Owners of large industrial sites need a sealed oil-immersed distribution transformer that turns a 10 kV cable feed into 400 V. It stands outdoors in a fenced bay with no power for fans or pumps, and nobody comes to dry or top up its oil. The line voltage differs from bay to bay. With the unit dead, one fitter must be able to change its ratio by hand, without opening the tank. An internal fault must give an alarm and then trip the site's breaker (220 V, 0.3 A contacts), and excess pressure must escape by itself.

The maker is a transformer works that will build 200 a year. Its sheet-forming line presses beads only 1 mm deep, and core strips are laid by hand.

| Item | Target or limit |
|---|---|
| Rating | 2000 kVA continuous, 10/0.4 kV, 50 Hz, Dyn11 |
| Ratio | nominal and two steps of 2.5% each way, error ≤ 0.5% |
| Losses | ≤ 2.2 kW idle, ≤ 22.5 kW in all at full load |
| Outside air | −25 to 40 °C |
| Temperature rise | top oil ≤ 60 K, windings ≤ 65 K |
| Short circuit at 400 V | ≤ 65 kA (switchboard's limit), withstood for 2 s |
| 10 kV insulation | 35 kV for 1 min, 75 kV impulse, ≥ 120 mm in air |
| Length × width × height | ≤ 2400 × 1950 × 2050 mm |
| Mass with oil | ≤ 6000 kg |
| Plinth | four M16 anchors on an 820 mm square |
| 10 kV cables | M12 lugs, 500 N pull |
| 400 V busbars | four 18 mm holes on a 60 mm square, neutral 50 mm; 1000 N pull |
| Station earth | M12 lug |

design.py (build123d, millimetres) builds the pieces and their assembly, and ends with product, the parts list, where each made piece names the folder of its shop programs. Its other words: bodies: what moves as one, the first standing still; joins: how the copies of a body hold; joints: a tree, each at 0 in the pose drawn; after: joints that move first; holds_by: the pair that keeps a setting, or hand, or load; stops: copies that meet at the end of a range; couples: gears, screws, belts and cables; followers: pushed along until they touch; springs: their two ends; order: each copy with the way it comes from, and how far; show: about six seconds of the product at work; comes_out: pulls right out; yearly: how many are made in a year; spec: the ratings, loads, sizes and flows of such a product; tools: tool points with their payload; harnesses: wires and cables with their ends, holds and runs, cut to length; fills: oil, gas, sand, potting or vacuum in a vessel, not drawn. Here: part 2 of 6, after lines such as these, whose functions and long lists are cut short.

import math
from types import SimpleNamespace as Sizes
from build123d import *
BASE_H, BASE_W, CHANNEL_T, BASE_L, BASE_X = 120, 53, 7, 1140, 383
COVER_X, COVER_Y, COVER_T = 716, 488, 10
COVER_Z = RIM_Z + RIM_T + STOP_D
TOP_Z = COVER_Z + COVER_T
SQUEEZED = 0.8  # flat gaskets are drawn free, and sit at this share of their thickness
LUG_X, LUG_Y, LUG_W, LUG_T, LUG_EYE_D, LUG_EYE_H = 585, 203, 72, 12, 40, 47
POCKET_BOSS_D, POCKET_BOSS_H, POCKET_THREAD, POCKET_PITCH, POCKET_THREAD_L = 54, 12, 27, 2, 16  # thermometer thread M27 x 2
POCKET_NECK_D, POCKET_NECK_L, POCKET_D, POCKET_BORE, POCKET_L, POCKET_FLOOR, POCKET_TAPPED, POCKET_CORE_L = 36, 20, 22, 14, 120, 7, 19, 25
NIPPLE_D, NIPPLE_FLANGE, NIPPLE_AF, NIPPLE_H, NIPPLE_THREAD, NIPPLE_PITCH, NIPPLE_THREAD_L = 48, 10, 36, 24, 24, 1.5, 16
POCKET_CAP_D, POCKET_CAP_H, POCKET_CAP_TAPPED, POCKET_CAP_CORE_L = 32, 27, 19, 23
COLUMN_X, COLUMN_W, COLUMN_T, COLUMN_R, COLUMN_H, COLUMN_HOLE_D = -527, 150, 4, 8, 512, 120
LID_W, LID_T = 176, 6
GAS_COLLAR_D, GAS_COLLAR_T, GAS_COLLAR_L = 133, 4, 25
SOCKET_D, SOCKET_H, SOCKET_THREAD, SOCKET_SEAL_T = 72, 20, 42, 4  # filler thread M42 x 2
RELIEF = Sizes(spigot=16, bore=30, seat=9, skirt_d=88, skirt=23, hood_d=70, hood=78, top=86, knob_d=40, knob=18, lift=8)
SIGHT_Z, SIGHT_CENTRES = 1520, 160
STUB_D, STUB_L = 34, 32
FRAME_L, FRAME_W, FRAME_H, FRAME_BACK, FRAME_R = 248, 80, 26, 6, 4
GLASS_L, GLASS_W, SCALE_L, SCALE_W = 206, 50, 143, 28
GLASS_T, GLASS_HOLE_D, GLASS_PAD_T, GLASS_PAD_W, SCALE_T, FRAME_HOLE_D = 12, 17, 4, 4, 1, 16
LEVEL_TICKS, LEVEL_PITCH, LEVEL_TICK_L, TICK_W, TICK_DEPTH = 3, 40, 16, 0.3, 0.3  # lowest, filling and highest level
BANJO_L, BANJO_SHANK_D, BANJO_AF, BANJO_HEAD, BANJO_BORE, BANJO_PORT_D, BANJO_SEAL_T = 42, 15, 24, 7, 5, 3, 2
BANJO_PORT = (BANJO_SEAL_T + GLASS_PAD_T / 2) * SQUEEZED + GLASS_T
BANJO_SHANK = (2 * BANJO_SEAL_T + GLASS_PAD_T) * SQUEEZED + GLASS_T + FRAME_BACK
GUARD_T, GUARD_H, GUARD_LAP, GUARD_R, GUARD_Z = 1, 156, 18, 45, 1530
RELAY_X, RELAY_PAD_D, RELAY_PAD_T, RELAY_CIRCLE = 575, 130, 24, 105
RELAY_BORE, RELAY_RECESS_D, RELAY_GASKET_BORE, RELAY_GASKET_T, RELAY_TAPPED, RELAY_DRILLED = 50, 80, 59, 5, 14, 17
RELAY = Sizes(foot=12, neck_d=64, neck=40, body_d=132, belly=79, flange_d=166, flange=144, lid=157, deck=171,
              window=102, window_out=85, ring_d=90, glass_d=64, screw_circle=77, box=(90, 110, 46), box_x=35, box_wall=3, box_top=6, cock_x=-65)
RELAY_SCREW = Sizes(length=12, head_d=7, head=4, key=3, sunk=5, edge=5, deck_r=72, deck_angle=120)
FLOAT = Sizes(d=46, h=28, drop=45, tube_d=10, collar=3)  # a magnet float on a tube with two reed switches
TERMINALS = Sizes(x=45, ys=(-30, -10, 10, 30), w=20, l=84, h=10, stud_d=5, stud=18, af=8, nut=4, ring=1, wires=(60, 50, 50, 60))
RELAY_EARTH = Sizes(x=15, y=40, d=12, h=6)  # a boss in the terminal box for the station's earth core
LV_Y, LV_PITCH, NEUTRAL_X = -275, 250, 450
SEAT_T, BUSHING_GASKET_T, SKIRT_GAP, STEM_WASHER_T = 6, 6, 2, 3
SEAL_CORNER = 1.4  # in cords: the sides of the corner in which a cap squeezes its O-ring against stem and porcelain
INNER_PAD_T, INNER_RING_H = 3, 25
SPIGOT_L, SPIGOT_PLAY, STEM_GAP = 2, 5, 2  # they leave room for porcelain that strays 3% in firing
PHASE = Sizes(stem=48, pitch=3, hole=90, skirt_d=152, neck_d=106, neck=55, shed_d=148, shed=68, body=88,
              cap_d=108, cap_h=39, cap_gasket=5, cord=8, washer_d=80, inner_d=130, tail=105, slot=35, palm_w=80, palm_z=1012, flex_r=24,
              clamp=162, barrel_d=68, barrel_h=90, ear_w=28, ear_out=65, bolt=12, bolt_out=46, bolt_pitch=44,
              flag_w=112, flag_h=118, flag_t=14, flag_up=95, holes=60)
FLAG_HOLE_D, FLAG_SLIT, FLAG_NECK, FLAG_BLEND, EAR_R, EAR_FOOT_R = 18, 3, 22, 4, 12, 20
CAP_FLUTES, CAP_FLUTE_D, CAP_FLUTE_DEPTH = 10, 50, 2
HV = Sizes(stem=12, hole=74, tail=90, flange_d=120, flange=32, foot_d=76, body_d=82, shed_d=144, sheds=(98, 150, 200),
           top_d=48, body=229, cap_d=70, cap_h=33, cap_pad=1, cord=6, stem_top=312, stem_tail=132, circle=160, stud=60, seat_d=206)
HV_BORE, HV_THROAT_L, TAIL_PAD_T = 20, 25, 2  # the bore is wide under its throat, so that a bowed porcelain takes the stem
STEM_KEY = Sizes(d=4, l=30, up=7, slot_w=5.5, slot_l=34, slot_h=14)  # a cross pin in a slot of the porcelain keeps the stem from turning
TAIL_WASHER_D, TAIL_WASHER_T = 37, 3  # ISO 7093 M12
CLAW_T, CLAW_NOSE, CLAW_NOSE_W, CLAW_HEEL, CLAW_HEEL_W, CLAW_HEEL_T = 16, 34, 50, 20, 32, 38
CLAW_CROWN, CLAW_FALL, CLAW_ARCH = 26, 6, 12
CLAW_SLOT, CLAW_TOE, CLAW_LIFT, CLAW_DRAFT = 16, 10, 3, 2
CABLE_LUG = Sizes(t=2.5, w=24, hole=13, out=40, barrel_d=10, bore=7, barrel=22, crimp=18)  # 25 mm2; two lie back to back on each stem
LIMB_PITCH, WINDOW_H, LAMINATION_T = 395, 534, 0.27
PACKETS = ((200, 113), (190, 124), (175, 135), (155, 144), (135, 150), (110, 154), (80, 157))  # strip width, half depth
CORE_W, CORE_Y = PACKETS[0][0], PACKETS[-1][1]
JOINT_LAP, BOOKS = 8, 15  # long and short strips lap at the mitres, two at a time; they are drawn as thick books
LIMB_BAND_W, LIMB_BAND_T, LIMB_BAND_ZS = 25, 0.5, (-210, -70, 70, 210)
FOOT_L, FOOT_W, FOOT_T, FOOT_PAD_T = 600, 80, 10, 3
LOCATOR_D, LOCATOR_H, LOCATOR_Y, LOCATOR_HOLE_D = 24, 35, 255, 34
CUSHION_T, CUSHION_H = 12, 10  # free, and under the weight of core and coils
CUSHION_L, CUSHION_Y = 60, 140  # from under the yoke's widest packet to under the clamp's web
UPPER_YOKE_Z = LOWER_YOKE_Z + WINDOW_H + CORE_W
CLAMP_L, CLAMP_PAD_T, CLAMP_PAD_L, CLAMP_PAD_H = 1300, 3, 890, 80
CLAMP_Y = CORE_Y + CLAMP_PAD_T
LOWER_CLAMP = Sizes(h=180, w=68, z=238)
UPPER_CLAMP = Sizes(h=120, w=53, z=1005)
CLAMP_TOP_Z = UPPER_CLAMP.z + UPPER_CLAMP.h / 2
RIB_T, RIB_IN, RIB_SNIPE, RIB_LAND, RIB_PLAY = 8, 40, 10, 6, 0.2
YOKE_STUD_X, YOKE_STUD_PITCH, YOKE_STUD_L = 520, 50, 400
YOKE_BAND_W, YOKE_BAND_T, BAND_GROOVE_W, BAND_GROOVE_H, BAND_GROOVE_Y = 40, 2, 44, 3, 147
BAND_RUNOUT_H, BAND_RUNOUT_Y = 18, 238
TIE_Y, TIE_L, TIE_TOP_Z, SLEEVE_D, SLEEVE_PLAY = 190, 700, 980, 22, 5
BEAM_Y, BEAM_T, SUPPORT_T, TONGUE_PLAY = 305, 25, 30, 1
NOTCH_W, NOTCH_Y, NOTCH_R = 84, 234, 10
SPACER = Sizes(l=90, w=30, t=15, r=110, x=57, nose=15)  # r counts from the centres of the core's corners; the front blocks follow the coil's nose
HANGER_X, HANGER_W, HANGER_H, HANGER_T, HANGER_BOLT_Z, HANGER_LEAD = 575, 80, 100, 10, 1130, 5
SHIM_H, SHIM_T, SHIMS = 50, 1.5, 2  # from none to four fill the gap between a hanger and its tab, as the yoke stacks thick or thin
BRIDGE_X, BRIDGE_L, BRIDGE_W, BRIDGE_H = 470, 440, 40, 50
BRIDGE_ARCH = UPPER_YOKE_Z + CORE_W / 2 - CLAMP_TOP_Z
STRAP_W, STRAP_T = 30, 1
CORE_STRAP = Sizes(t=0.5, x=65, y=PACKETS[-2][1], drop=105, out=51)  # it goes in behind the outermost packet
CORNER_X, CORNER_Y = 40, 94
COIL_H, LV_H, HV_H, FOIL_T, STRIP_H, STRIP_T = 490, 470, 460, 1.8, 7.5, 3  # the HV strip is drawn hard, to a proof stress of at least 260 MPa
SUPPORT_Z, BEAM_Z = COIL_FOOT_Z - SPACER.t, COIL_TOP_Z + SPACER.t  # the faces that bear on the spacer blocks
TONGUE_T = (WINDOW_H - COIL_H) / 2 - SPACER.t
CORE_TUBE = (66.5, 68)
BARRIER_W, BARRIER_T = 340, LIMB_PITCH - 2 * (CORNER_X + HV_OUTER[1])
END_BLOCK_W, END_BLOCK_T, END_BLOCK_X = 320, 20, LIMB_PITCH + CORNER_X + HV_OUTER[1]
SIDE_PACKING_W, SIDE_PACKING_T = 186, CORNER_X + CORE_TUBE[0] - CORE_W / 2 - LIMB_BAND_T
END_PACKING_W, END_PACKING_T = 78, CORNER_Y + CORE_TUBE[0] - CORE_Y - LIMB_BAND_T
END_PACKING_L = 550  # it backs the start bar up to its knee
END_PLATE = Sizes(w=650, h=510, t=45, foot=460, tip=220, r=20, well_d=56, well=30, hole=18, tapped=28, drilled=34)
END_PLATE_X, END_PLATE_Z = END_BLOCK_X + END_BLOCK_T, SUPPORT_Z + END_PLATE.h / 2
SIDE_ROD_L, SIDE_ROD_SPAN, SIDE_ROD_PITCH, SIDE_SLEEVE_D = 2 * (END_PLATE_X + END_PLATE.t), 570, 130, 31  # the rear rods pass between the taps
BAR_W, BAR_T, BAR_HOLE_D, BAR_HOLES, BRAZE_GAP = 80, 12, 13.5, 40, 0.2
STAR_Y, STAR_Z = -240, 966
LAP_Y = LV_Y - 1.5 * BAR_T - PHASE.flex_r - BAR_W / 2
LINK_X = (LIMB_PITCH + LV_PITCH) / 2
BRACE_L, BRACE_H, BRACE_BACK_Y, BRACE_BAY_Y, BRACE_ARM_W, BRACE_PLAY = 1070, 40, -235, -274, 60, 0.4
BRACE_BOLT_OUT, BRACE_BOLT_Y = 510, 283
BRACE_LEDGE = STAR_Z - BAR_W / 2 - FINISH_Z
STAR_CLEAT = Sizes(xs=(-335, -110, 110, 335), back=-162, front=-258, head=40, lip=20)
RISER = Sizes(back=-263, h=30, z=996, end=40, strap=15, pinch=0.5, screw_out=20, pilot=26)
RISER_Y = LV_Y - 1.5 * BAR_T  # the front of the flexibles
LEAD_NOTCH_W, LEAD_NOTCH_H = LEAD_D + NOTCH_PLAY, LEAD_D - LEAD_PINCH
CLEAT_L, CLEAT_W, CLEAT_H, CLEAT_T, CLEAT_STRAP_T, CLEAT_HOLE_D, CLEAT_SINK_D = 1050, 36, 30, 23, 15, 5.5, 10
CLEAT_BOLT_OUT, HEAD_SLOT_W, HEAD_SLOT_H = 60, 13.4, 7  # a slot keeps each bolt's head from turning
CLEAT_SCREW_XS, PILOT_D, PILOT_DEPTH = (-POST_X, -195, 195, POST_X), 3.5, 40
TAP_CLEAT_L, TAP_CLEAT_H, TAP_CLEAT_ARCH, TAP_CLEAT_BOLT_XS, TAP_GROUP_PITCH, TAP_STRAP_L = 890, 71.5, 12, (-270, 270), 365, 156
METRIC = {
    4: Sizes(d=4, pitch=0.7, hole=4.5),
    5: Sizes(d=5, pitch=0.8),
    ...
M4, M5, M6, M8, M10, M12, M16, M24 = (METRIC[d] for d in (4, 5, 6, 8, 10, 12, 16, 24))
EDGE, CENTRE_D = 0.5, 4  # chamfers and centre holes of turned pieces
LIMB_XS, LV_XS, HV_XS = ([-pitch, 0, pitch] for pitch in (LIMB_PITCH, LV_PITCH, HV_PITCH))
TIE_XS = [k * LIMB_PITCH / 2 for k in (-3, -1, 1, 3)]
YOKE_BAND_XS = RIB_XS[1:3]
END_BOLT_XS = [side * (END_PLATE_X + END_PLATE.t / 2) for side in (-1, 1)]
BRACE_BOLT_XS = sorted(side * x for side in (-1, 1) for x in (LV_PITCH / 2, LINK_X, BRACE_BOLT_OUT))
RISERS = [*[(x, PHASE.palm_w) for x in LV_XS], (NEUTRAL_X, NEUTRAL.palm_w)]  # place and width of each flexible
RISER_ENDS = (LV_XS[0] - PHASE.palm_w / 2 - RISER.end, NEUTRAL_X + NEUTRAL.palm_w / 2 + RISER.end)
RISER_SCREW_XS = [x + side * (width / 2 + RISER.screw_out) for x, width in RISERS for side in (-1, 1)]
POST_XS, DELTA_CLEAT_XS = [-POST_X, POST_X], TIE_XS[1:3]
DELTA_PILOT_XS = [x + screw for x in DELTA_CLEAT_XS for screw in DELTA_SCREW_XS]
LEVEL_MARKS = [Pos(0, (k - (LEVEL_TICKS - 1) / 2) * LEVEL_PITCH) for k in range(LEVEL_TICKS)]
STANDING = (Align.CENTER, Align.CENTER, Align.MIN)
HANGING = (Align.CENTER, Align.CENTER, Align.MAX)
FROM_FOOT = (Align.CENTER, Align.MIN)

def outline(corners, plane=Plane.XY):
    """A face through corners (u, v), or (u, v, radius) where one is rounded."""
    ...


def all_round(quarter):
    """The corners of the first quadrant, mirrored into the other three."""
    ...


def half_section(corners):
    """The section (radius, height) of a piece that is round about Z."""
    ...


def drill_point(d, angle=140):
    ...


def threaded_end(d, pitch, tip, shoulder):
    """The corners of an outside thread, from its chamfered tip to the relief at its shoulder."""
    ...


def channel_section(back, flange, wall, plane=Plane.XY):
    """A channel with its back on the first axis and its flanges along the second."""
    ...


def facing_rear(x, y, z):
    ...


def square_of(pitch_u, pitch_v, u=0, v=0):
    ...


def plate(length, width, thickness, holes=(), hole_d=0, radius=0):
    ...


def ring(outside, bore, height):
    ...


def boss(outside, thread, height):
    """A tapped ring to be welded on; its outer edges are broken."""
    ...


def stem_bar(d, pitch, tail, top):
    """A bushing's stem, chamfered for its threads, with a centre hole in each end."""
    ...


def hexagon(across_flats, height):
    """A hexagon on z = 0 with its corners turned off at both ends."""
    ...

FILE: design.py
def make_lifting_lug():
    with BuildPart() as lug:
        with BuildSketch():
            Rectangle(LUG_W, LUG_EYE_H, align=FROM_FOOT)
            with Locations((0, LUG_EYE_H)):
                Circle(LUG_W / 2)
                Circle(LUG_EYE_D / 2, mode=Mode.SUBTRACT)
        extrude(amount=LUG_T)
    return lug.part


def make_cover_tab():
    return plate(HANGER_W, HANGER_H, LUG_T, [(0, HANGER_BOLT_Z - COVER_Z + HANGER_H / 2)], M16.hole)


def make_thermometer_pocket():
    tube, neck, flange, bore, floor = POCKET_D / 2, POCKET_NECK_D / 2, POCKET_BOSS_D / 2, POCKET_BORE / 2, POCKET_FLOOR - POCKET_L
    with BuildPart() as pocket:
        revolve(half_section([(0, -POCKET_L), (tube, -POCKET_L, 3), (tube, -POCKET_NECK_L, 2),
                              (neck - 1, -POCKET_NECK_L), (neck, 1 - POCKET_NECK_L), (neck, 0), (flange, 0),
                              (flange, POCKET_BOSS_H - EDGE), (flange - EDGE, POCKET_BOSS_H),
                              (bore, POCKET_BOSS_H), (bore, floor), (0, floor - drill_point(POCKET_BORE))]), Axis.Z)
        with Locations((0, 0, POCKET_BOSS_H)):
            CounterBoreHole((POCKET_THREAD - POCKET_PITCH) / 2, POCKET_THREAD / 2, POCKET_TAPPED, POCKET_CORE_L)
    return pocket.part


def make_pocket_nipple():
    bore, flange, top = POCKET_BORE / 2, NIPPLE_D / 2, NIPPLE_H + NIPPLE_THREAD_L
    flat, corner = NIPPLE_AF / 2 - EDGE, NIPPLE_AF * 0.57
    with BuildPart() as nipple:
        revolve(half_section([(bore, -POCKET_THREAD_L), *threaded_end(POCKET_THREAD, POCKET_PITCH, -POCKET_THREAD_L, 0),
                              (flange, 0), (flange, NIPPLE_FLANGE - 2),
                              (flange - 2, NIPPLE_FLANGE), (corner, NIPPLE_FLANGE), (corner, NIPPLE_H - 2), (flat, NIPPLE_H),
                              *threaded_end(NIPPLE_THREAD, NIPPLE_PITCH, top, NIPPLE_H)[::-1], (bore, top)]), Axis.Z)
        with BuildSketch(Plane.XY.offset(NIPPLE_FLANGE)):
            Circle(flange)
            RegularPolygon(NIPPLE_AF / 2, 6, major_radius=False, mode=Mode.SUBTRACT)
        extrude(amount=NIPPLE_H, mode=Mode.SUBTRACT)
    return nipple.part


def make_pocket_cap():
    with BuildPart() as cap:
        Cylinder(POCKET_CAP_D / 2, POCKET_CAP_H, align=STANDING)
        fillet(cap.edges().sort_by(Axis.Z)[-1], 3)
        with Locations(Plane.YX):
            CounterBoreHole((NIPPLE_THREAD - NIPPLE_PITCH) / 2, NIPPLE_THREAD / 2, POCKET_CAP_TAPPED, POCKET_CAP_CORE_L)
    return cap.part


# Oil level column

def sight_holes():
    return [(0, side * SIGHT_CENTRES / 2) for side in (-1, 1)]


def make_column():
    with BuildPart() as column:
        with BuildSketch():
            RectangleRounded(COLUMN_W, COLUMN_W, COLUMN_R)
            RectangleRounded(COLUMN_W - 2 * COLUMN_T, COLUMN_W - 2 * COLUMN_T, COLUMN_R - COLUMN_T, mode=Mode.SUBTRACT)
        extrude(amount=COLUMN_H)
        with BuildSketch(Plane.XZ):
            with Locations(*[(x, z + SIGHT_Z - TOP_Z) for x, z in sight_holes()]):
                Circle(BANJO_BORE)
        extrude(amount=COLUMN_W, mode=Mode.SUBTRACT)
    return column.part


def make_gas_collar():
    """It dips into the oil under the column, so that fault gas runs along the cover to the relay."""
    return ring(GAS_COLLAR_D, GAS_COLLAR_D - 2 * GAS_COLLAR_T, GAS_COLLAR_L)


def make_column_top():
    return plate(LID_W, LID_W, LID_T, [(0, 0)], SOCKET_THREAD + 2, radius=3)


def make_filler_socket():
    return boss(SOCKET_D, SOCKET_THREAD, SOCKET_H)


def make_filler_seal():
    return ring(SOCKET_D - 2, SOCKET_THREAD + 0.5, SOCKET_SEAL_T)


def make_relief_valve():
    v, room = RELIEF, RELIEF.hood_d / 2 - 5
    with BuildPart() as body:
        revolve(half_section([(v.bore / 2, -v.spigot), (SOCKET_THREAD / 2, -v.spigot), (SOCKET_THREAD / 2, 0), (SOCKET_D / 2, 0), (SOCKET_D / 2, v.skirt),
                              (v.skirt_d / 2, v.skirt), (v.skirt_d / 2, v.skirt + 6, 2),
                              (v.hood_d / 2, v.skirt + 12), (v.hood_d / 2, v.hood, 6), (v.knob_d / 2 + 2, v.top),
                              (4.05, v.top), (4.05, v.hood - 25), (room, v.hood - 25), (room, v.seat), (v.bore / 2, v.seat)]), Axis.Z)
        with Locations((0, 0, v.skirt - 6)), PolarLocations(room, 3, -90):
            Box(20, 30, 10, mode=Mode.SUBTRACT)
    return body.part


def make_relief_poppet():
    v, disc = RELIEF, RELIEF.bore / 2 + 5
    with BuildPart() as poppet:
        revolve(half_section([(0, v.seat), (disc, v.seat), (disc, v.seat + 4), (4, v.seat + 4), (4, v.top + 0.2), (v.knob_d / 2, v.top + 0.2),
                              (v.knob_d / 2, v.top + v.knob, 3), (0, v.top + v.knob)]), Axis.Z)
    return poppet.part


def make_gauge_stub():
    return boss(STUB_D, M12.d, STUB_L)


def make_gauge_frame():
    with BuildPart() as frame:
        with BuildSketch():
            SlotOverall(FRAME_L, FRAME_W, rotation=90)
        extrude(amount=FRAME_H)
        fillet(frame.edges().group_by(Axis.Z)[-1], FRAME_R)
        with BuildSketch(Plane.XY.offset(FRAME_BACK)):
            SlotOverall(GLASS_L + 3, GLASS_W + 3, rotation=90)
        extrude(amount=FRAME_H, mode=Mode.SUBTRACT)
        with Locations(*sight_holes()):
            Hole(FRAME_HOLE_D / 2)
    return frame.part


def make_gauge_gasket():
    """The oil stands within it. It is narrow, so that the screws squeeze it as far as their own seals, and hardly bend the glass."""
    with BuildPart() as gasket:
        with BuildSketch():
            SlotOverall(GLASS_L, GLASS_W, rotation=90)
            offset(amount=-GLASS_PAD_W, mode=Mode.SUBTRACT)
        extrude(amount=GLASS_PAD_T)
    return gasket.part


def make_gauge_scale():
    """A bright strip behind the oil, which shows its level; it stands between the two screws."""
    with BuildPart() as strip:
        with BuildSketch():
            SlotOverall(SCALE_L, SCALE_W, rotation=90)
        extrude(amount=SCALE_T)
        with Locations((0, 0, SCALE_T)), Locations(*LEVEL_MARKS):
            Box(LEVEL_TICK_L, TICK_W, TICK_DEPTH, align=HANGING, mode=Mode.SUBTRACT)
    return strip.part


def make_sight_glass():
    with BuildPart() as glass:
        with BuildSketch():
            SlotOverall(GLASS_L, GLASS_W, rotation=90)
            with Locations(*sight_holes()):
                Circle(GLASS_HOLE_D / 2, mode=Mode.SUBTRACT)
        extrude(amount=GLASS_T)
    return glass.part


def make_hollow_screw():
    """It leads the oil from the column into the room behind the glass. Its shoulder seats on the stub, and so sets the seals' squeeze."""
    shank, bore, floor = BANJO_SHANK_D / 2, BANJO_BORE / 2, BANJO_PORT_D - BANJO_PORT
    with BuildPart() as screw:
        with BuildSketch(Plane.XY.offset(-BANJO_L)):
            RegularPolygon(BANJO_AF / 2, 6, major_radius=False)
        extrude(amount=BANJO_L + BANJO_HEAD)
        revolve(half_section([(bore, -BANJO_L), *threaded_end(M12.d, M12.pitch, -BANJO_L, -BANJO_SHANK), (shank, -BANJO_SHANK),
                              (shank, 0), (BANJO_AF * 0.6, 0), (BANJO_AF * 0.6, BANJO_HEAD - 2),
                              (BANJO_AF / 2 - EDGE, BANJO_HEAD), (0, BANJO_HEAD), (0, floor + drill_point(BANJO_BORE)), (bore, floor)]),
                Axis.Z, mode=Mode.INTERSECT)
        with Locations(Plane.XZ.shift_origin((0, 0, -BANJO_PORT))):
            Hole(BANJO_PORT_D / 2)
    return screw.part


def make_screw_seal():
    return ring(BANJO_AF, BANJO_SHANK_D + 0.2, BANJO_SEAL_T)


def make_gauge_guard():
    inner = COLUMN_W / 2
    with BuildPart() as guard:
        with BuildSketch():
            SlotCenterPoint((0, inner), (0, 0), 2 * (inner + GUARD_T))
            SlotCenterPoint((0, inner), (0, 0), 2 * inner, mode=Mode.SUBTRACT)
        extrude(amount=GUARD_H, both=True)
        extrude(outline([(-COLUMN_W, -GUARD_H / 2), (GUARD_LAP, -GUARD_H / 2, GUARD_R), (GUARD_LAP, GUARD_H / 2, GUARD_R), (-COLUMN_W, GUARD_H / 2)], Plane.YZ),
                COLUMN_W, both=True, mode=Mode.INTERSECT)
    return guard.part


# Gas relay

def relay_holes():
    return square_of(*[RELAY_CIRCLE * math.sin(math.radians(45))] * 2)


def make_relay_pad():
    """The relay's foot is bolted down on it, metal to metal; the gasket lies in its recess, and its holes are blind."""
    with BuildPart() as pad:
        Cylinder(RELAY_PAD_D / 2, RELAY_PAD_T, align=STANDING)
        with Locations((0, 0, RELAY_PAD_T)):
            CounterBoreHole(RELAY_BORE / 2, RELAY_RECESS_D / 2, RELAY_GASKET_T * SQUEEZED)
            with Locations(*relay_holes()):
                CounterBoreHole(round(M8.d - M8.pitch, 1) / 2, M8.d / 2, RELAY_TAPPED, RELAY_DRILLED)
    return pad.part


def make_relay_gasket():
    return ring(RELAY_RECESS_D - 1, RELAY_GASKET_BORE, RELAY_GASKET_T)


def relay_windows():
    return [Location(Plane((0, side * RELAY.window_out, RELAY.window), (-side, 0, 0), (0, side, 0))) for side in (-1, 1)]


def box_screws():
    return square_of(*[size - 2 * RELAY_SCREW.edge for size in RELAY.box[:2]])


def relay_screws():
    """The seats of the screws' heads: in the window rings, on the terminal box, on the deck and on the earth boss."""
    r, s = RELAY, RELAY_SCREW
    rings = [window * spot * up(-s.sunk) for window in relay_windows() for spot in PolarLocations(r.screw_circle / 2, 3, 30).local_locations]
    box = [Pos(r.box_x + x, y, r.deck + r.box[2] + r.box_top) for x, y in box_screws()]
    deck = [Rot(0, 0, side * s.deck_angle) * Pos(s.deck_r, 0, r.deck) for side in (-1, 1)]
    return [*rings, *box, *deck, Pos(RELAY_EARTH.x, RELAY_EARTH.y, r.deck + RELAY_EARTH.h)]


def make_gas_relay():
    r, (box_l, box_w, box_h) = RELAY, RELAY.box
    body, flange = r.body_d / 2, r.flange_d / 2
    screws = relay_screws()
    with BuildPart() as relay:
        add(ring(RELAY_PAD_D, RELAY_BORE, r.foot))
        with Locations(*relay_holes()):
            Hole(M8.hole / 2)
        revolve(half_section([(0, r.foot), (r.neck_d / 2, r.foot), (r.neck_d / 2, r.neck, 8), (body, r.belly, 12), (body, r.flange, 4), (flange, r.flange, 2),
                              (flange, r.lid - 3), (flange - 4, r.lid - 3), (flange - 4, r.lid), (flange, r.lid), (flange, r.deck, 5), (0, r.deck)]), Axis.Z)
        # A window ring on each side
        with Locations(*relay_windows()):
            Cylinder(r.ring_d / 2, r.window_out / 2, align=HANGING)
            with Locations((0, 0, -9)):
                Cylinder(r.ring_d / 2 + 3, r.window_out / 2, align=HANGING)
            Cylinder(r.glass_d / 2, r.window_out, align=HANGING, mode=Mode.SUBTRACT)
        # Float chamber
        revolve(half_section([(0, 0), (RELAY_BORE / 2, 0), (RELAY_BORE / 2, r.neck), (body - 7, r.belly + 3), (body - 7, r.lid), (0, r.lid)]),
                Axis.Z, mode=Mode.SUBTRACT)
        # Terminal box with its foot, earth boss and cable gland
        for z, height, over in ((r.lid, 10, 12), (r.deck - 4, box_h + 4, 0)):
            with BuildSketch(Plane((r.box_x, 0, z))):
                RectangleRounded(box_l + over, box_w + over, 6)
            extrude(amount=height)
        with BuildSketch(Plane((r.box_x, 0, r.deck))):
            RectangleRounded(box_l - 2 * r.box_wall, box_w - 2 * r.box_wall, 4 * RELAY_SCREW.edge)
        extrude(amount=box_h, mode=Mode.SUBTRACT)
        Hole(FLOAT.tube_d / 2)
        with Locations((RELAY_EARTH.x, RELAY_EARTH.y, r.deck)):
            Cylinder(RELAY_EARTH.d / 2, RELAY_EARTH.h, align=STANDING)
        with Locations(Plane((r.box_x + box_l / 2, 0, r.deck + box_h / 2 - 2), z_dir=(1, 0, 0))):
            Cylinder(21, 18, align=STANDING)
            with Locations((0, 0, 21)):
                add(hexagon(38, 18))
            Cylinder(16, 52, align=STANDING)
            with Locations((0, 0, 52)):
                Hole(8, 56)
        with Locations((r.cock_x, 0, r.deck - 4)):
            Cylinder(16, 14, align=STANDING)
        with Locations(*screws):
            Cylinder(RELAY_SCREW.head_d / 2 + 0.5, RELAY_SCREW.sunk, align=STANDING, mode=Mode.SUBTRACT)
            Cylinder(M4.d / 2, RELAY_SCREW.length + 1, align=HANGING, mode=Mode.SUBTRACT)
    return relay.part


def make_relay_screw():
    s = RELAY_SCREW
    with BuildPart() as screw:
        revolve(half_section([(0, -s.length), (M4.d / 2, -s.length), (M4.d / 2, 0), (s.head_d / 2, 0), (s.head_d / 2, s.head, EDGE), (0, s.head)]), Axis.Z)
        with BuildSketch(Plane.XY.offset(s.head)):
            RegularPolygon(s.key / 2, 6, major_radius=False)
        extrude(amount=-s.head / 2, mode=Mode.SUBTRACT)
    return screw.part


def make_relay_box_top():
    box_l, box_w, _ = RELAY.box
    with BuildPart() as top:
        with Locations((RELAY.box_x, 0)):
            add(plate(box_l + 5, box_w + 5, RELAY.box_top, box_screws(), M4.hole, radius=6))
        Cylinder(4, 25, align=STANDING)  # test button
    return top.part


def make_reed_tube():
    """It hangs from the relay's deck; its collar catches the float."""
    foot = RELAY.lid - FLOAT.h - FLOAT.drop - FLOAT.collar
    with BuildPart() as tube, Locations((0, 0, foot)):
        Cylinder(FLOAT.tube_d / 2, RELAY.deck - foot, align=STANDING)
        Cylinder(FLOAT.tube_d, FLOAT.collar, align=STANDING)
    return tube.part


def make_relay_float():
    with BuildPart() as buoy:
        Cylinder(FLOAT.d / 2, FLOAT.h, align=HANGING)
        fillet(buoy.edges().filter_by(GeomType.CIRCLE), 8)
        Hole(FLOAT.tube_d / 2 + 0.15)
    return buoy.part


def make_relay_terminals():
    """Each stud has the ring of the relay's own wire under its first nut; the second nut is for the station's core."""
    t = TERMINALS
    with BuildPart() as block:
        Box(t.w, t.l, t.h, align=STANDING)
        with Locations(*[(0, y, t.h) for y in t.ys]):
            Cylinder(t.stud_d / 2, t.stud, align=STANDING)
            with Locations((0, 0, t.ring), (0, 0, 2 * t.ring + t.nut)):
                add(hexagon(t.af, t.nut))
    return block.part


def make_relay_window():
    with BuildPart() as window:
        Cylinder(RELAY.glass_d / 2, 6, align=HANGING)
        with BuildSketch():
            Rectangle(1.2, 50)
            with GridLocations(0, 10, 1, 5):
                Rectangle(16, 1.2)
        extrude(amount=-0.5, mode=Mode.SUBTRACT)
    return window.part


def make_relay_cock():
    with BuildPart() as cock:
        add(hexagon(22, 8))
        Cylinder(9, 45, align=STANDING)
        chamfer(cock.edges().sort_by(Axis.Z)[-1], 1)
    return cock.part


# LV bushings: b is PHASE or NEUTRAL

def lv_levels(b):
    """Where each part of the stack begins, from the cover's top."""
    cap = b.body + b.cap_gasket * SQUEEZED
    inner = -COVER_T - INNER_PAD_T - INNER_RING_H
    return Sizes(cap=cap, washer=cap + b.cap_h, nut=cap + b.cap_h + STEM_WASHER_T, top=b.clamp + b.barrel_h - 2,
                 inner=inner, inner_washer=inner - STEM_WASHER_T, inner_nut=inner - STEM_WASHER_T - METRIC[b.stem].nut)


def make_bushing_seat(b):
    return ring(b.skirt_d, b.hole, SEAT_T)


def make_bushing_gasket(b):
    return ring(b.skirt_d - 30, b.hole - SPIGOT_PLAY, BUSHING_GASKET_T)


def make_lv_porcelain(b):
    bore, spigot, skirt, neck, shed, top = b.stem / 2 + STEM_GAP, (b.hole - SPIGOT_PLAY) / 2, b.skirt_d / 2, b.neck_d / 2, b.shed_d / 2, b.cap_d / 2
    groove, foot = SEAT_T + BUSHING_GASKET_T * SQUEEZED, SEAT_T + SKIRT_GAP
    with BuildPart() as porcelain:
        revolve(half_section([(bore, -SPIGOT_L), (spigot, -SPIGOT_L), (spigot, groove), (skirt - 10, groove), (skirt - 10, foot), (skirt, foot, 2),
                              (skirt, foot + 13, 8), (neck, b.neck - 3, 6), (neck, b.shed - 7, 4), (shed, b.shed - 5, 3), (shed - 1, b.shed + 2, 5),
                              (top, b.body - 3, 3), (top, b.body), (bore, b.body)]), Axis.Z)
    return porcelain.part


def make_cap_gasket(b):
    return ring(b.cap_d - 6, b.stem + 2 * b.cord + 1, b.cap_gasket)


def make_lv_cap(b):
    bore, outside = b.stem / 2 + STEM_GAP, b.cap_d / 2
    recess = SEAL_CORNER * b.cord - b.cap_gasket * SQUEEZED - STEM_GAP
    with BuildPart() as cap:
        revolve(half_section([(bore + recess, 0), (outside, 0, 3), (outside, b.cap_h, 5), (bore, b.cap_h), (bore, recess)]), Axis.Z)
        if b is PHASE:
            with PolarLocations(outside + CAP_FLUTE_D / 2 - CAP_FLUTE_DEPTH, CAP_FLUTES, 180 / CAP_FLUTES):
                Hole(CAP_FLUTE_D / 2)
    return cap.part


def make_inner_pad(b):
    return ring(b.inner_d, b.hole - SPIGOT_PLAY + 1, INNER_PAD_T)


def make_inner_ring(b):
    bore, spigot, top = b.stem / 2 + STEM_GAP, (b.hole - SPIGOT_PLAY) / 2, INNER_RING_H + INNER_PAD_T + SPIGOT_L
    with BuildPart() as porcelain:
        revolve(half_section([(bore, 0), (b.inner_d / 2, 0, 10), (b.inner_d / 2, INNER_RING_H, 2), (spigot, INNER_RING_H), (spigot, top), (bore, top)]), Axis.Z)
    return porcelain.part


def make_stem_washer(b):
    return ring(b.washer_d, b.stem + 1, STEM_WASHER_T)

def make_lv_stem(b):
    with BuildPart() as stem:
        add(stem_bar(b.stem, b.pitch, b.tail, lv_levels(b).top))
        with Locations((0, 0, -b.tail)):
            Box(b.stem, BAR_T + BRAZE_GAP, b.slot, align=STANDING, mode=Mode.SUBTRACT)
    return stem.part


def bar_end(width, u=0, v=0):
    """The holes of a standard bar end, about the middle of its lap."""
    return square_of(BAR_HOLES, BAR_HOLES, u, v) if width == BAR_W else [(u, v - BAR_HOLES / 2), (u, v + BAR_HOLES / 2)]


def make_palm(b):
    with BuildPart() as palm:
        with BuildSketch():
            Rectangle(b.palm_w, TOP_Z - b.tail + b.slot - b.palm_z, align=FROM_FOOT)
            with Locations(*bar_end(b.palm_w, 0, BAR_W / 2)):
                Circle(BAR_HOLE_D / 2, mode=Mode.SUBTRACT)
        extrude(amount=BAR_T / 2, both=True)
    return palm.part


def pinch_bolts(b):
    return [(-b.bolt_out, (b.barrel_h + side * b.bolt_pitch) / 2) for side in (-1, 1)]


def flag_holes(b):
    return square_of(b.holes, b.holes, 0, b.flag_up + b.flag_h / 2)


def flag_casting(b, stock=0):
    """Barrel, ears, shoulder and palm, with that stock on each contact face."""
    face, rear = b.stem / 2 + 1, b.barrel_d / 2 + 1
    back = face + b.flag_t
    with BuildPart() as flag:
        with BuildSketch() as barrel:
            Circle(b.barrel_d / 2)
            Rectangle(b.ear_w, b.ear_out, align=(Align.CENTER, Align.MAX))
            fillet(barrel.vertices().group_by(Axis.Y)[1], FLAG_BLEND)
        extrude(amount=b.barrel_h)
        extrude(outline([(rear, 0), (-b.ear_out, 0, EAR_FOOT_R), (-b.ear_out, b.barrel_h, EAR_R), (rear, b.barrel_h)], Plane.YZ),
                b.barrel_d, both=True, mode=Mode.INTERSECT)
        extrude(outline([(0, b.barrel_h), (0, b.barrel_h - FLAG_NECK), (back, b.barrel_h - FLAG_NECK, 10), (back, b.flag_up + 1),
                         (face, b.flag_up + 1), (face, b.barrel_h, 0.8)], Plane.YZ), b.barrel_d / 2 - 2, both=True)
        with BuildSketch(Plane.XZ.offset(stock - face)), Locations((0, b.flag_up)):
            RectangleRounded(b.flag_w, b.flag_h, 3, align=FROM_FOOT)
        extrude(amount=-b.flag_t - 2 * stock)
    return flag.part


def make_flag(b):
    with BuildPart() as flag:
        add(flag_casting(b))
        Hole(b.stem / 2)
        Box(FLAG_SLIT, b.ear_out, b.barrel_h, align=(Align.CENTER, Align.MAX, Align.MIN), mode=Mode.SUBTRACT)
        with Locations(Plane.YZ), Locations(*pinch_bolts(b)):
            Hole((b.bolt + 1) / 2)
        with Locations(Plane.XZ), Locations(*flag_holes(b)):
            Hole(FLAG_HOLE_D / 2)
    return flag.part


# HV bushings

def make_hv_seat():
    return ring(HV.seat_d, HV.hole, SEAT_T)


def make_hv_gasket():
    return ring(HV.flange_d - 20, HV.hole - SPIGOT_PLAY, BUSHING_GASKET_T)


def make_hv_porcelain():
    bore, tail, flange, body, shed = HV_BORE / 2, (HV.hole - SPIGOT_PLAY) / 2, HV.flange_d / 2, HV.body_d / 2, HV.shed_d / 2
    groove, foot = SEAT_T + BUSHING_GASKET_T * SQUEEZED, SEAT_T + SKIRT_GAP
    corners = [(bore, -HV.tail), (tail - 6, -HV.tail, 8), (tail, -2 * COVER_T), (tail, groove), (flange - 6, groove), (flange - 6, foot),
               (flange, foot), (flange, HV.flange, 2), (HV.foot_d / 2, HV.flange, 6)]
    for z in HV.sheds:
        corners += [(body, z - 6, 6), (shed, z - 6, 3.5), (shed - 1, z + 2, 5), (body, z + 13, 8)]
    throat, waist = HV.stem / 2 + STEM_GAP, HV.body - HV_THROAT_L
    with BuildPart() as porcelain:
        revolve(half_section([*corners[:-1], (HV.top_d / 2, HV.body - 4, 4), (HV.top_d / 2, HV.body),
                              (throat, HV.body), (throat, waist), (bore, waist - HV_BORE)]), Axis.Z)
        with BuildSketch(Plane.XY.offset(-HV.tail)):
            SlotOverall(STEM_KEY.slot_l, STEM_KEY.slot_w)
        extrude(amount=STEM_KEY.slot_h, mode=Mode.SUBTRACT)
    return porcelain.part


def make_hv_cap_pad():
    """The cap is drawn down on it, which sets the O-ring's squeeze"""
    return ring(HV.top_d - 6, HV.stem + 3 * HV.cord, HV.cap_pad)


def make_hv_cap():
    bore, outside, recess = HV.stem / 2 + STEM_GAP, HV.cap_d / 2, SEAL_CORNER * HV.cord - HV.cap_pad - STEM_GAP
    with BuildPart() as cap:
        revolve(half_section([(bore + recess, 0), (outside, 0, 10), (outside, HV.cap_h - 14, 14),
                              (outside - 15, HV.cap_h, 8), (bore, HV.cap_h), (bore, recess)]), Axis.Z)
    return cap.part


def make_hv_stem():
    with BuildPart() as stem:
        add(stem_bar(HV.stem, M12.pitch, HV.stem_tail, HV.stem_top))
        with Locations(Plane.YZ.shift_origin((0, 0, STEM_KEY.up - HV.tail))):
            Hole(STEM_KEY.d / 2)
    return stem.part


def make_hv_tail_pad():
    return ring(TAIL_WASHER_D + 3, M12.bore, TAIL_PAD_T)


def make_tail_washer():
    return ring(TAIL_WASHER_D, M12.bore, TAIL_WASHER_T)


def claw_casting():
    """It rocks on the end of its heel, so that the nut draws its nose down on the porcelain's flange."""
    rise, front = HV.flange - SEAT_T, CLAW_HEEL - CLAW_HEEL_T
    top = rise + CLAW_T
    back = [(-CLAW_NOSE, top - CLAW_FALL), (-CLAW_CROWN / 2, top, 10), (CLAW_CROWN / 2, top, 6), (CLAW_HEEL, top - CLAW_FALL)]
    arch = [(CLAW_HEEL - CLAW_TOE, 0), (front + CLAW_ARCH, CLAW_LIFT), (front + CLAW_ARCH - 1, rise - 8, CLAW_ARCH), (front, rise - 3)]
    side = [(-CLAW_NOSE, CLAW_NOSE_W / 2, 4), (-8, CLAW_NOSE_W / 2, 6), (4, CLAW_HEEL_W / 2, 6), (CLAW_HEEL, CLAW_HEEL_W / 2, 5)]
    plan = outline(side + [(x, -y, radius) for x, y, radius in side[::-1]])
    with BuildPart() as claw:
        with BuildSketch(Plane.XY.offset(rise)):
            add(plan)
        extrude(amount=CLAW_T, taper=CLAW_DRAFT)
        extrude(outline([*back, (CLAW_HEEL, top + 1), (-CLAW_NOSE, top + 1)], Plane.XZ), CLAW_NOSE_W, both=True, mode=Mode.SUBTRACT)
        fillet((claw.edges() - claw.edges().filter_by(Axis.Y).sort_by(Axis.Z)[-4:]).filter_by_position(Axis.Z, top - CLAW_FALL, top + 1), 2)
        with BuildSketch(Plane.XY.offset(rise).reverse()) as heel:
            add(plan)
            offset(amount=-2)
            split(bisect_by=Plane.YZ.offset(front))
            SlotCenterPoint((-CLAW_NOSE, 0), (0, 0), CLAW_SLOT, mode=Mode.SUBTRACT)
            fillet(heel.vertices().group_by(Axis.X)[0], 3)
        extrude(amount=rise, taper=CLAW_DRAFT)
        fillet(claw.faces().filter_by(Axis.Z).sort_by(Axis.Z)[1].inner_wires()[0].edges(), 1.6)
        extrude(outline([*arch, (front, 0)], Plane.XZ), CLAW_NOSE_W, both=True, mode=Mode.SUBTRACT)
    return claw.part


def make_claw():
    with BuildPart() as claw:
        add(claw_casting())
        Hole(M10.hole / 2)
    return claw.part


def make_cable_lug():
    """Its flat back is on z = 0, and its barrel points along +x."""
    c = CABLE_LUG
    with BuildPart() as lug:
        with BuildSketch():
            SlotCenterPoint(((c.out - c.barrel) / 4, 0), (0, 0), c.w)
            Circle(c.hole / 2, mode=Mode.SUBTRACT)
        extrude(amount=c.t)
        with Locations(Plane((c.out, 0, (c.barrel_d + c.t) / 2), z_dir=(1, 0, 0))):
            Cylinder(c.barrel_d / 2, c.barrel, align=HANGING)
            Hole(c.bore / 2, c.crimp)
    return lug.part


# Core and clamps

def core_section(plane):
    """The stepped section; the strips lie square to the plane's second axis."""
    with BuildSketch(plane) as sketch:
        for width, half_depth in PACKETS:
            Rectangle(width, 2 * half_depth)
    return sketch.sketch


def lapped_stack(section, strip):
    """Books of long and short strips in turn, within that section; strip gives the outline for a joint that lies so far into the yoke."""
    book = 2 * CORE_Y / BOOKS
    with BuildPart() as stack:
        for k in range(BOOKS):
            extrude(outline(strip((-1) ** k * JOINT_LAP / 2), Plane.XZ.offset(k * book - CORE_Y)), book)
        extrude(section, LIMB_PITCH + CORE_W, both=True, mode=Mode.INTERSECT)
    return stack.part


def outer_limb_strip(lap):
    half, edge = (WINDOW_H + CORE_W) / 2 + lap, CORE_W / 2
    return [(-edge, edge - half), (edge, -edge - half), (edge, half + edge), (-edge, half - edge)]


def middle_limb_strip(lap):
    half, edge = (WINDOW_H + CORE_W) / 2 + lap, CORE_W / 2
    return [(0, -half), (edge, edge - half), (edge, half - edge), (0, half), (-edge, half - edge), (-edge, edge - half)]


def yoke_strip(lap):
    edge = CORE_W / 2 + JOINT_LAP
    return [(x, z - lap) for x, z in ((-LIMB_PITCH - edge, -edge), (LIMB_PITCH + edge, -edge), (LIMB_PITCH - edge, edge), (edge, edge), (0, 0),
                                      (-edge, edge), (edge - LIMB_PITCH, edge))]


def make_outer_limb():
    """Mitred at both ends, with its long side toward +x."""
    return lapped_stack(core_section(Plane.XY), outer_limb_strip)


def make_middle_limb():
    return lapped_stack(core_section(Plane.XY), middle_limb_strip)


def make_yoke():
    """The lower yoke, with mitred ends and a vee for the middle limb."""
    return lapped_stack(core_section(Plane.ZY), yoke_strip)


def make_top_yoke():
    """The same strips, turned over. They part round the earth strap and pinch it; that is drawn as a pocket"""
    with BuildPart() as yoke:
        add(make_yoke(), rotation=(180, 0, 0))
        with Locations((CORE_STRAP.x, -CORE_STRAP.y, CLAMP_TOP_Z - UPPER_YOKE_Z)):
            Box(STRAP_W, CORE_STRAP.t, CORE_STRAP.drop, align=(Align.CENTER, Align.MAX, Align.MAX), mode=Mode.SUBTRACT)
    return yoke.part


def taut(corners):
    """Those of the corners, given anticlockwise, that a tape drawn round them touches."""
    for k, (a, b, c) in enumerate(zip(corners[-1:] + corners, corners, corners[1:] + corners)):
        if (b[0] - a[0]) * (c[1] - b[1]) <= (b[1] - a[1]) * (c[0] - b[0]):
            return taut(corners[:k] + corners[k + 1:])
    return corners


def glass_band(corners, width, thickness):
    """Resin-glass tape, wound tight round that outline."""
    inside = outline(corners)
    with BuildPart() as band:
        with BuildSketch():
            add(inside)
            offset(amount=thickness, kind=Kind.INTERSECTION)
            add(inside, mode=Mode.SUBTRACT)
        extrude(amount=width / 2, both=True)
    return band.part


def make_limb_band():
    return glass_band(all_round([(width / 2, half_depth) for width, half_depth in PACKETS]), LIMB_BAND_W, LIMB_BAND_T)


def make_yoke_band(clamp, yoke_z):
    """Wound with 8 kN through the window, round the yoke and both clamps, it presses them on beside the middle limb."""
    side = [*[(half_depth, -width / 2) for width, half_depth in PACKETS], *[(CLAMP_Y + clamp.w, clamp.z + way * clamp.h / 2 - yoke_z) for way in (-1, 1)],
            *[(half_depth, width / 2) for width, half_depth in PACKETS[::-1]]]
    return glass_band(taut(side + [(-y, z) for y, z in side[::-1]]), YOKE_BAND_W, YOKE_BAND_T)


def make_foot_cushion():
    """It takes up the error in the tank's height, so that the cover alone has a hard seat."""
    return plate(FOOT_W, CUSHION_L, CUSHION_T)


def make_core_foot():
    with BuildPart() as foot:
        add(plate(FOOT_W, FOOT_L, FOOT_T, [(0, -LOCATOR_Y), (0, LOCATOR_Y)], LOCATOR_HOLE_D, radius=5))
        with Locations((0, -TIE_Y), (0, TIE_Y)):
            Hole(M10.d / 2)
    return foot.part


def make_foot_pad():
    return plate(FOOT_W, 2 * CORE_Y, FOOT_PAD_T)


def make_clamp_pad():
    return plate(CLAMP_PAD_L, CLAMP_PAD_H, CLAMP_PAD_T)


def yoke_stud_holes():
    return square_of(2 * YOKE_STUD_X, YOKE_STUD_PITCH)


def flange_holes(clamp):
    """Rows of (flange, places, hole): for tie rods, end plates and feet below; for tie rods, bridges, cleats and earth strap above."""
    if clamp is LOWER_CLAMP:
        return [(1, TIE_XS, M16.hole), (1, END_BOLT_XS, END_PLATE.hole), (-1, LIMB_XS, M10.hole)]
    return [(-1, TIE_XS, M16.hole), (1, (-BRIDGE_X, *TAP_CLEAT_BOLT_XS, *STAR_CLEAT.xs, BRIDGE_X), M12.hole), (1, (CORE_STRAP.x,), M8.hole)]


def yoke_clamp(clamp):
    """A channel along Y, with its back on x = 0."""
    with BuildPart() as channel:
        extrude(channel_section(clamp.h, clamp.w, CHANNEL_T, Plane.ZX), CLAMP_L / 2, both=True)
        with Locations(Plane.YZ), Locations(*yoke_stud_holes()):
            Hole(M16.hole / 2)
        for side, places, hole_d in flange_holes(clamp):
            with Locations(*[(TIE_Y - CLAMP_Y, y, side * clamp.h / 2) for y in places]):
                Hole(hole_d / 2, CHANNEL_T)
    return channel.part


def make_lower_clamp():
    return yoke_clamp(LOWER_CLAMP)


def make_upper_clamp():
    return yoke_clamp(UPPER_CLAMP)


def make_clamp_rib(clamp):
    """It stands in the channel beside a tie rod, and keeps the flanges from bending under the coils' pressure."""
    with BuildPart() as rib:
        with BuildSketch() as blank:
            Rectangle(clamp.w - CHANNEL_T - RIB_LAND, clamp.h - 2 * CHANNEL_T - RIB_PLAY, align=(Align.MIN, Align.CENTER))
            chamfer(blank.vertices().group_by(Axis.X)[0], RIB_SNIPE)
        extrude(amount=RIB_T / 2, both=True)
    return rib.part


def make_yoke_bridge():
    """It spans the upper clamps and holds the top yoke down."""
    with BuildPart() as bridge:
        add(plate(BRIDGE_W, BRIDGE_L, BRIDGE_H, [(0, -TIE_Y), (0, TIE_Y)], M12.hole))
        Box(BRIDGE_W, 2 * CORE_Y, BRIDGE_ARCH, align=STANDING, mode=Mode.SUBTRACT)
    return bridge.part


def make_hanger():
    """The chamfer leads the cover's tab past it."""
    with BuildPart() as hanger:
        with BuildSketch():
            Rectangle(HANGER_W, HANGER_H, align=FROM_FOOT)
            with Locations((0, HANGER_BOLT_Z - CLAMP_TOP_Z)):
                SlotCenterToCenter(6, M16.hole, rotation=90, mode=Mode.SUBTRACT)
        extrude(amount=HANGER_T)
        chamfer(hanger.edges().group_by(Axis.Y)[-1].sort_by(Axis.Z)[-1], HANGER_LEAD)
    return hanger.part


def make_hanger_shim():
    return plate(HANGER_W, SHIM_H, SHIM_T, [(0, 0)], M16.hole)


def make_earth_strap():
    """Its long leg is laced into the top yoke, where the clamp squeezes it between the strips."""
    t, drop, out = CORE_STRAP.t, CORE_STRAP.drop, CORE_STRAP.out
    with BuildPart() as strap:
        extrude(outline([(0, -drop), (t, -drop), (t, 0, t), (out, 0), (out, t), (0, t, 2 * t)], Plane.YZ), STRAP_W / 2, both=True)
        with Locations((0, TIE_Y - CORE_STRAP.y)):
            Hole(M8.hole / 2)
    return strap.part


def coil_beam(thickness, pilot_xs):
    """Half of a pressure plate, with its face for the spacer blocks on z = 0. Its tongues reach to the middle on both sides of each limb,
    and in the windows they fill the room up to the yoke."""
    with BuildPart() as beam:
        with BuildSketch():
            with Locations((0, TONGUE_PLAY)):
                Rectangle(CLAMP_L, BEAM_Y - TONGUE_PLAY, align=FROM_FOOT)
            with Locations(*[(x, 0) for x in LIMB_XS]):
                RectangleRounded(2 * (CORNER_X + CORE_TUBE[1]), 2 * (CORNER_Y + CORE_TUBE[1]), CORE_TUBE[1], mode=Mode.SUBTRACT)
            with Locations(*[(x, TIE_Y) for x in TIE_XS]):
                Circle(M16.hole / 2, mode=Mode.SUBTRACT)
        extrude(amount=thickness)
        # The back: room for the yoke and its bands
        with Locations((0, 0, TONGUE_T)):
            Box(2 * LIMB_PITCH, 2 * (CORE_Y + TONGUE_PLAY), thickness, align=STANDING, mode=Mode.SUBTRACT)
        with BuildSketch(Plane.XY.offset(TONGUE_T - BAND_GROOVE_H)), Locations(*[(x, 0) for x in YOKE_BAND_XS]):
            RectangleRounded(BAND_GROOVE_W, 2 * BAND_GROOVE_Y, NOTCH_R)
        extrude(amount=thickness, mode=Mode.SUBTRACT)
        # The outer edge takes the cleats' screws
        with Locations(*[facing_rear(x, BEAM_Y, thickness / 2) for x in pilot_xs]):
            Hole(PILOT_D / 2, PILOT_DEPTH)
    return beam.part


def make_coil_support():
    """The yoke bands run out under it to the clamp's edge, and the end plates' bolts pass through it."""
    with BuildPart() as support:
        add(coil_beam(SUPPORT_T, DELTA_PILOT_XS + POST_XS))
        with BuildSketch(Plane.XY.offset(SUPPORT_T)), Locations(*[(x, 0) for x in YOKE_BAND_XS]):
            RectangleRounded(BAND_GROOVE_W, 2 * BAND_RUNOUT_Y, NOTCH_R)
        extrude(amount=-BAND_RUNOUT_H, mode=Mode.SUBTRACT)
        with Locations(*[(x, TIE_Y) for x in END_BOLT_XS]):
            Hole(END_PLATE.hole / 2)
    return support.part


def make_press_beam():
    """Notched for the leads. Both beams have the holes for the bar brace's and the line cleats' bolts, so that either fits on either side."""
    with BuildPart() as beam:
        add(coil_beam(BEAM_T, CLEAT_SCREW_XS))
        with BuildSketch():
            with Locations(*[(x, 0) for x in LIMB_XS]):
                RectangleRounded(NOTCH_W, 2 * NOTCH_Y, NOTCH_R)
            with Locations(*[(x, BRACE_BOLT_Y) for x in BRACE_BOLT_XS]):
                Circle(M12.hole / 2)
            with Locations(*line_cleat_bolts()):
                Circle(M8.hole / 2)
        extrude(amount=BEAM_T, mode=Mode.SUBTRACT)
    return beam.part


def make_spacer_block():
    """Ten lie like spokes across each end of a coil and press on all its shells. The oil runs between them to and from every duct."""
    return plate(SPACER.l, SPACER.w, SPACER.t)


def make_tie_sleeve():
    return ring(SLEEVE_D, M16.bore, BEAM_Z - SUPPORT_Z - SLEEVE_PLAY)


def make_phase_barrier():
    """It fills the gap between two coils, so that their flat sides bear on each other in a short circuit."""
    return plate(BARRIER_W, COIL_H, BARRIER_T)


def make_end_block():
    """It insulates the flat side of an outer coil from the end plate that presses on it."""
    return plate(END_BLOCK_W, COIL_H, END_BLOCK_T)


def side_rod_holes():
    return square_of(SIDE_ROD_SPAN, SIDE_ROD_PITCH)


def end_plate_threads():
    """The mouths of the tapped holes: in the lower edge for the bolts from the clamps, in the upper one for eye bolts."""
    return [Plane((x, y, END_PLATE.t / 2), z_dir=(0, y, 0)) for x, y in square_of(2 * TIE_Y, END_PLATE.h, -BAR_T)]


def make_end_plate():
    """Its face for the end block is on z = 0. The rods' nuts are sunk in its back, to clear the tank."""
    p = END_PLATE
    with BuildPart() as end_plate:
        extrude(outline(all_round([(p.w / 2, p.tip / 2, p.r), (p.foot / 2, p.h / 2, p.r)])), p.t)
        with Locations((0, 0, p.t)), Locations(*side_rod_holes()):
            CounterBoreHole(M24.hole / 2, p.well_d / 2, p.well)
        with Locations(*end_plate_threads()):
            CounterBoreHole(round(M12.d - M12.pitch, 1) / 2, M12.d / 2, p.tapped, p.drilled)
    return end_plate.part


def make_side_sleeve():
    return ring(SIDE_SLEEVE_D, M24.bore, 2 * (END_PLATE_X - SLEEVE_PLAY))


def make_core_packing():
    """It is driven in between the limb's bands and the coil's tube."""
    return plate(SIDE_PACKING_W, COIL_H, SIDE_PACKING_T)


def make_end_packing():
    return plate(END_PACKING_W, END_PACKING_L, END_PACKING_T)


def brace_outline():
    """A bay for each phase's flexible, and an arm over each outer link."""
    arm_in, arm_out, tip = LINK_X - BRACE_ARM_W / 2, LINK_X + BRACE_ARM_W / 2, LAP_Y - BAR_W / 2
    bay = arm_in - LV_PITCH
    half = [(bay, BRACE_BAY_Y, NOTCH_R), (bay, -BEAM_Y), (LV_PITCH - bay, -BEAM_Y), (LV_PITCH - bay, BRACE_BAY_Y, NOTCH_R), (arm_in, BRACE_BAY_Y, NOTCH_R),
            (arm_in, tip), (arm_out, tip), (arm_out, -BEAM_Y, NOTCH_R), (BRACE_L / 2, -BEAM_Y), (BRACE_L / 2, BRACE_BACK_Y)]
    return outline(half + [(-x, y, *radius) for x, y, *radius in half[::-1]])


def make_bar_brace():
    """It is bolted through the press beam. Its notches hold the finish bars down and to both sides, the outer links are bolted under its arms,
    and it has the star bar on its ledge, behind a lip."""
    with BuildPart() as brace:
        extrude(brace_outline(), BRACE_H)
        with Locations((0, STAR_Y - (BAR_T + BRACE_PLAY) / 2, BRACE_LEDGE)):
            Box(BRACE_L, BAR_T, BRACE_H, align=(Align.CENTER, Align.MIN, Align.MIN), mode=Mode.SUBTRACT)
        with Locations(*[(x, -BEAM_Y) for x in LIMB_XS]):
            Box(BAR_W + BRACE_PLAY, BEAM_Y, BAR_T, align=STANDING, mode=Mode.SUBTRACT)
        with Locations(*[(x, -BRACE_BOLT_Y) for x in BRACE_BOLT_XS], (-LINK_X, LAP_Y), (LINK_X, LAP_Y)):
            Hole(M12.hole / 2)
    return brace.part


def make_star_cleat():
    """Its head is bolted on the upper clamp, whose top is z = 0, and its back lies on both flanges. It hooks over the star bar,
    and with the brace it shuts the bar in on all four sides."""
    c, flange, foot = STAR_CLEAT, -CLAMP_Y - UPPER_CLAMP.w, STAR_Z - BAR_W / 2 - CLAMP_TOP_Z
    rear, front, roof = STAR_Y + (BAR_T + BRACE_PLAY) / 2, STAR_Y - (BAR_T + BRACE_PLAY) / 2, foot + BAR_W
    with BuildPart() as cleat:
        extrude(outline([(c.back, 0), (c.back, c.head), (c.front, c.head), (c.front, roof - c.lip), (front, roof - c.lip), (front, roof), (rear, roof),
                         (rear, foot), (flange, foot), (flange, 0)], Plane.YZ), CLEAT_W / 2, both=True)
        with Locations((0, -TIE_Y)):
            Hole(M12.hole / 2)
    return cleat.part


def make_riser_cleat():
    """It ties the four flexibles together right under the palms, so that their forces on each other don't reach the bushings.
    It hangs on them alone, and leaves them free to follow the cover."""
    with BuildPart() as cleat:
        with Locations((RISER_ENDS[0], RISER.pinch)):
            Box(RISER_ENDS[1] - RISER_ENDS[0], RISER.back - RISER_Y - RISER.pinch, RISER.h, align=(Align.MIN, Align.MIN, Align.CENTER))
        for x, width in RISERS:
            with Locations((x, 0)):
                Box(width + BRACE_PLAY, 2 * BAR_T, RISER.h, mode=Mode.SUBTRACT)
        with Locations(Plane.XZ.offset(-RISER.pinch)), Locations(*[(x, 0) for x in RISER_SCREW_XS]):
            Hole(PILOT_D / 2, RISER.pilot)
    return cleat.part


def make_riser_strap():
    """Its screws pinch the flexibles in the riser cleat's notches."""
    with BuildPart() as strap:
        with Locations((RISER_ENDS[0], 0)):
            Box(RISER_ENDS[1] - RISER_ENDS[0], RISER.strap, RISER.h, align=(Align.MIN, Align.MAX, Align.CENTER))
        with Locations(Plane.XZ.offset(RISER.strap)), Locations(*[(x, 0) for x in RISER_SCREW_XS]):
            CounterSinkHole(CLEAT_HOLE_D / 2, CLEAT_SINK_D / 2, counter_sink_angle=90)
    return strap.part


# Cleats of the HV leads

def notched_bar(length, width, height, lead_xs, bolt_xs):
    """A bar along X on z = 0, with a notch across its top for each lead and a slot across its underside for each bolt's head."""
    with BuildPart() as bar:
        add(plate(length, width, height, [(x, 0) for x in bolt_xs], M8.hole))
        with Locations(*[(x, 0, height) for x in lead_xs]):
            Box(LEAD_NOTCH_W, width, LEAD_NOTCH_H, align=HANGING, mode=Mode.SUBTRACT)
        with Locations(*[(x, 0) for x in bolt_xs]):
            Box(HEAD_SLOT_W, width, HEAD_SLOT_H, align=STANDING, mode=Mode.SUBTRACT)
    return bar.part
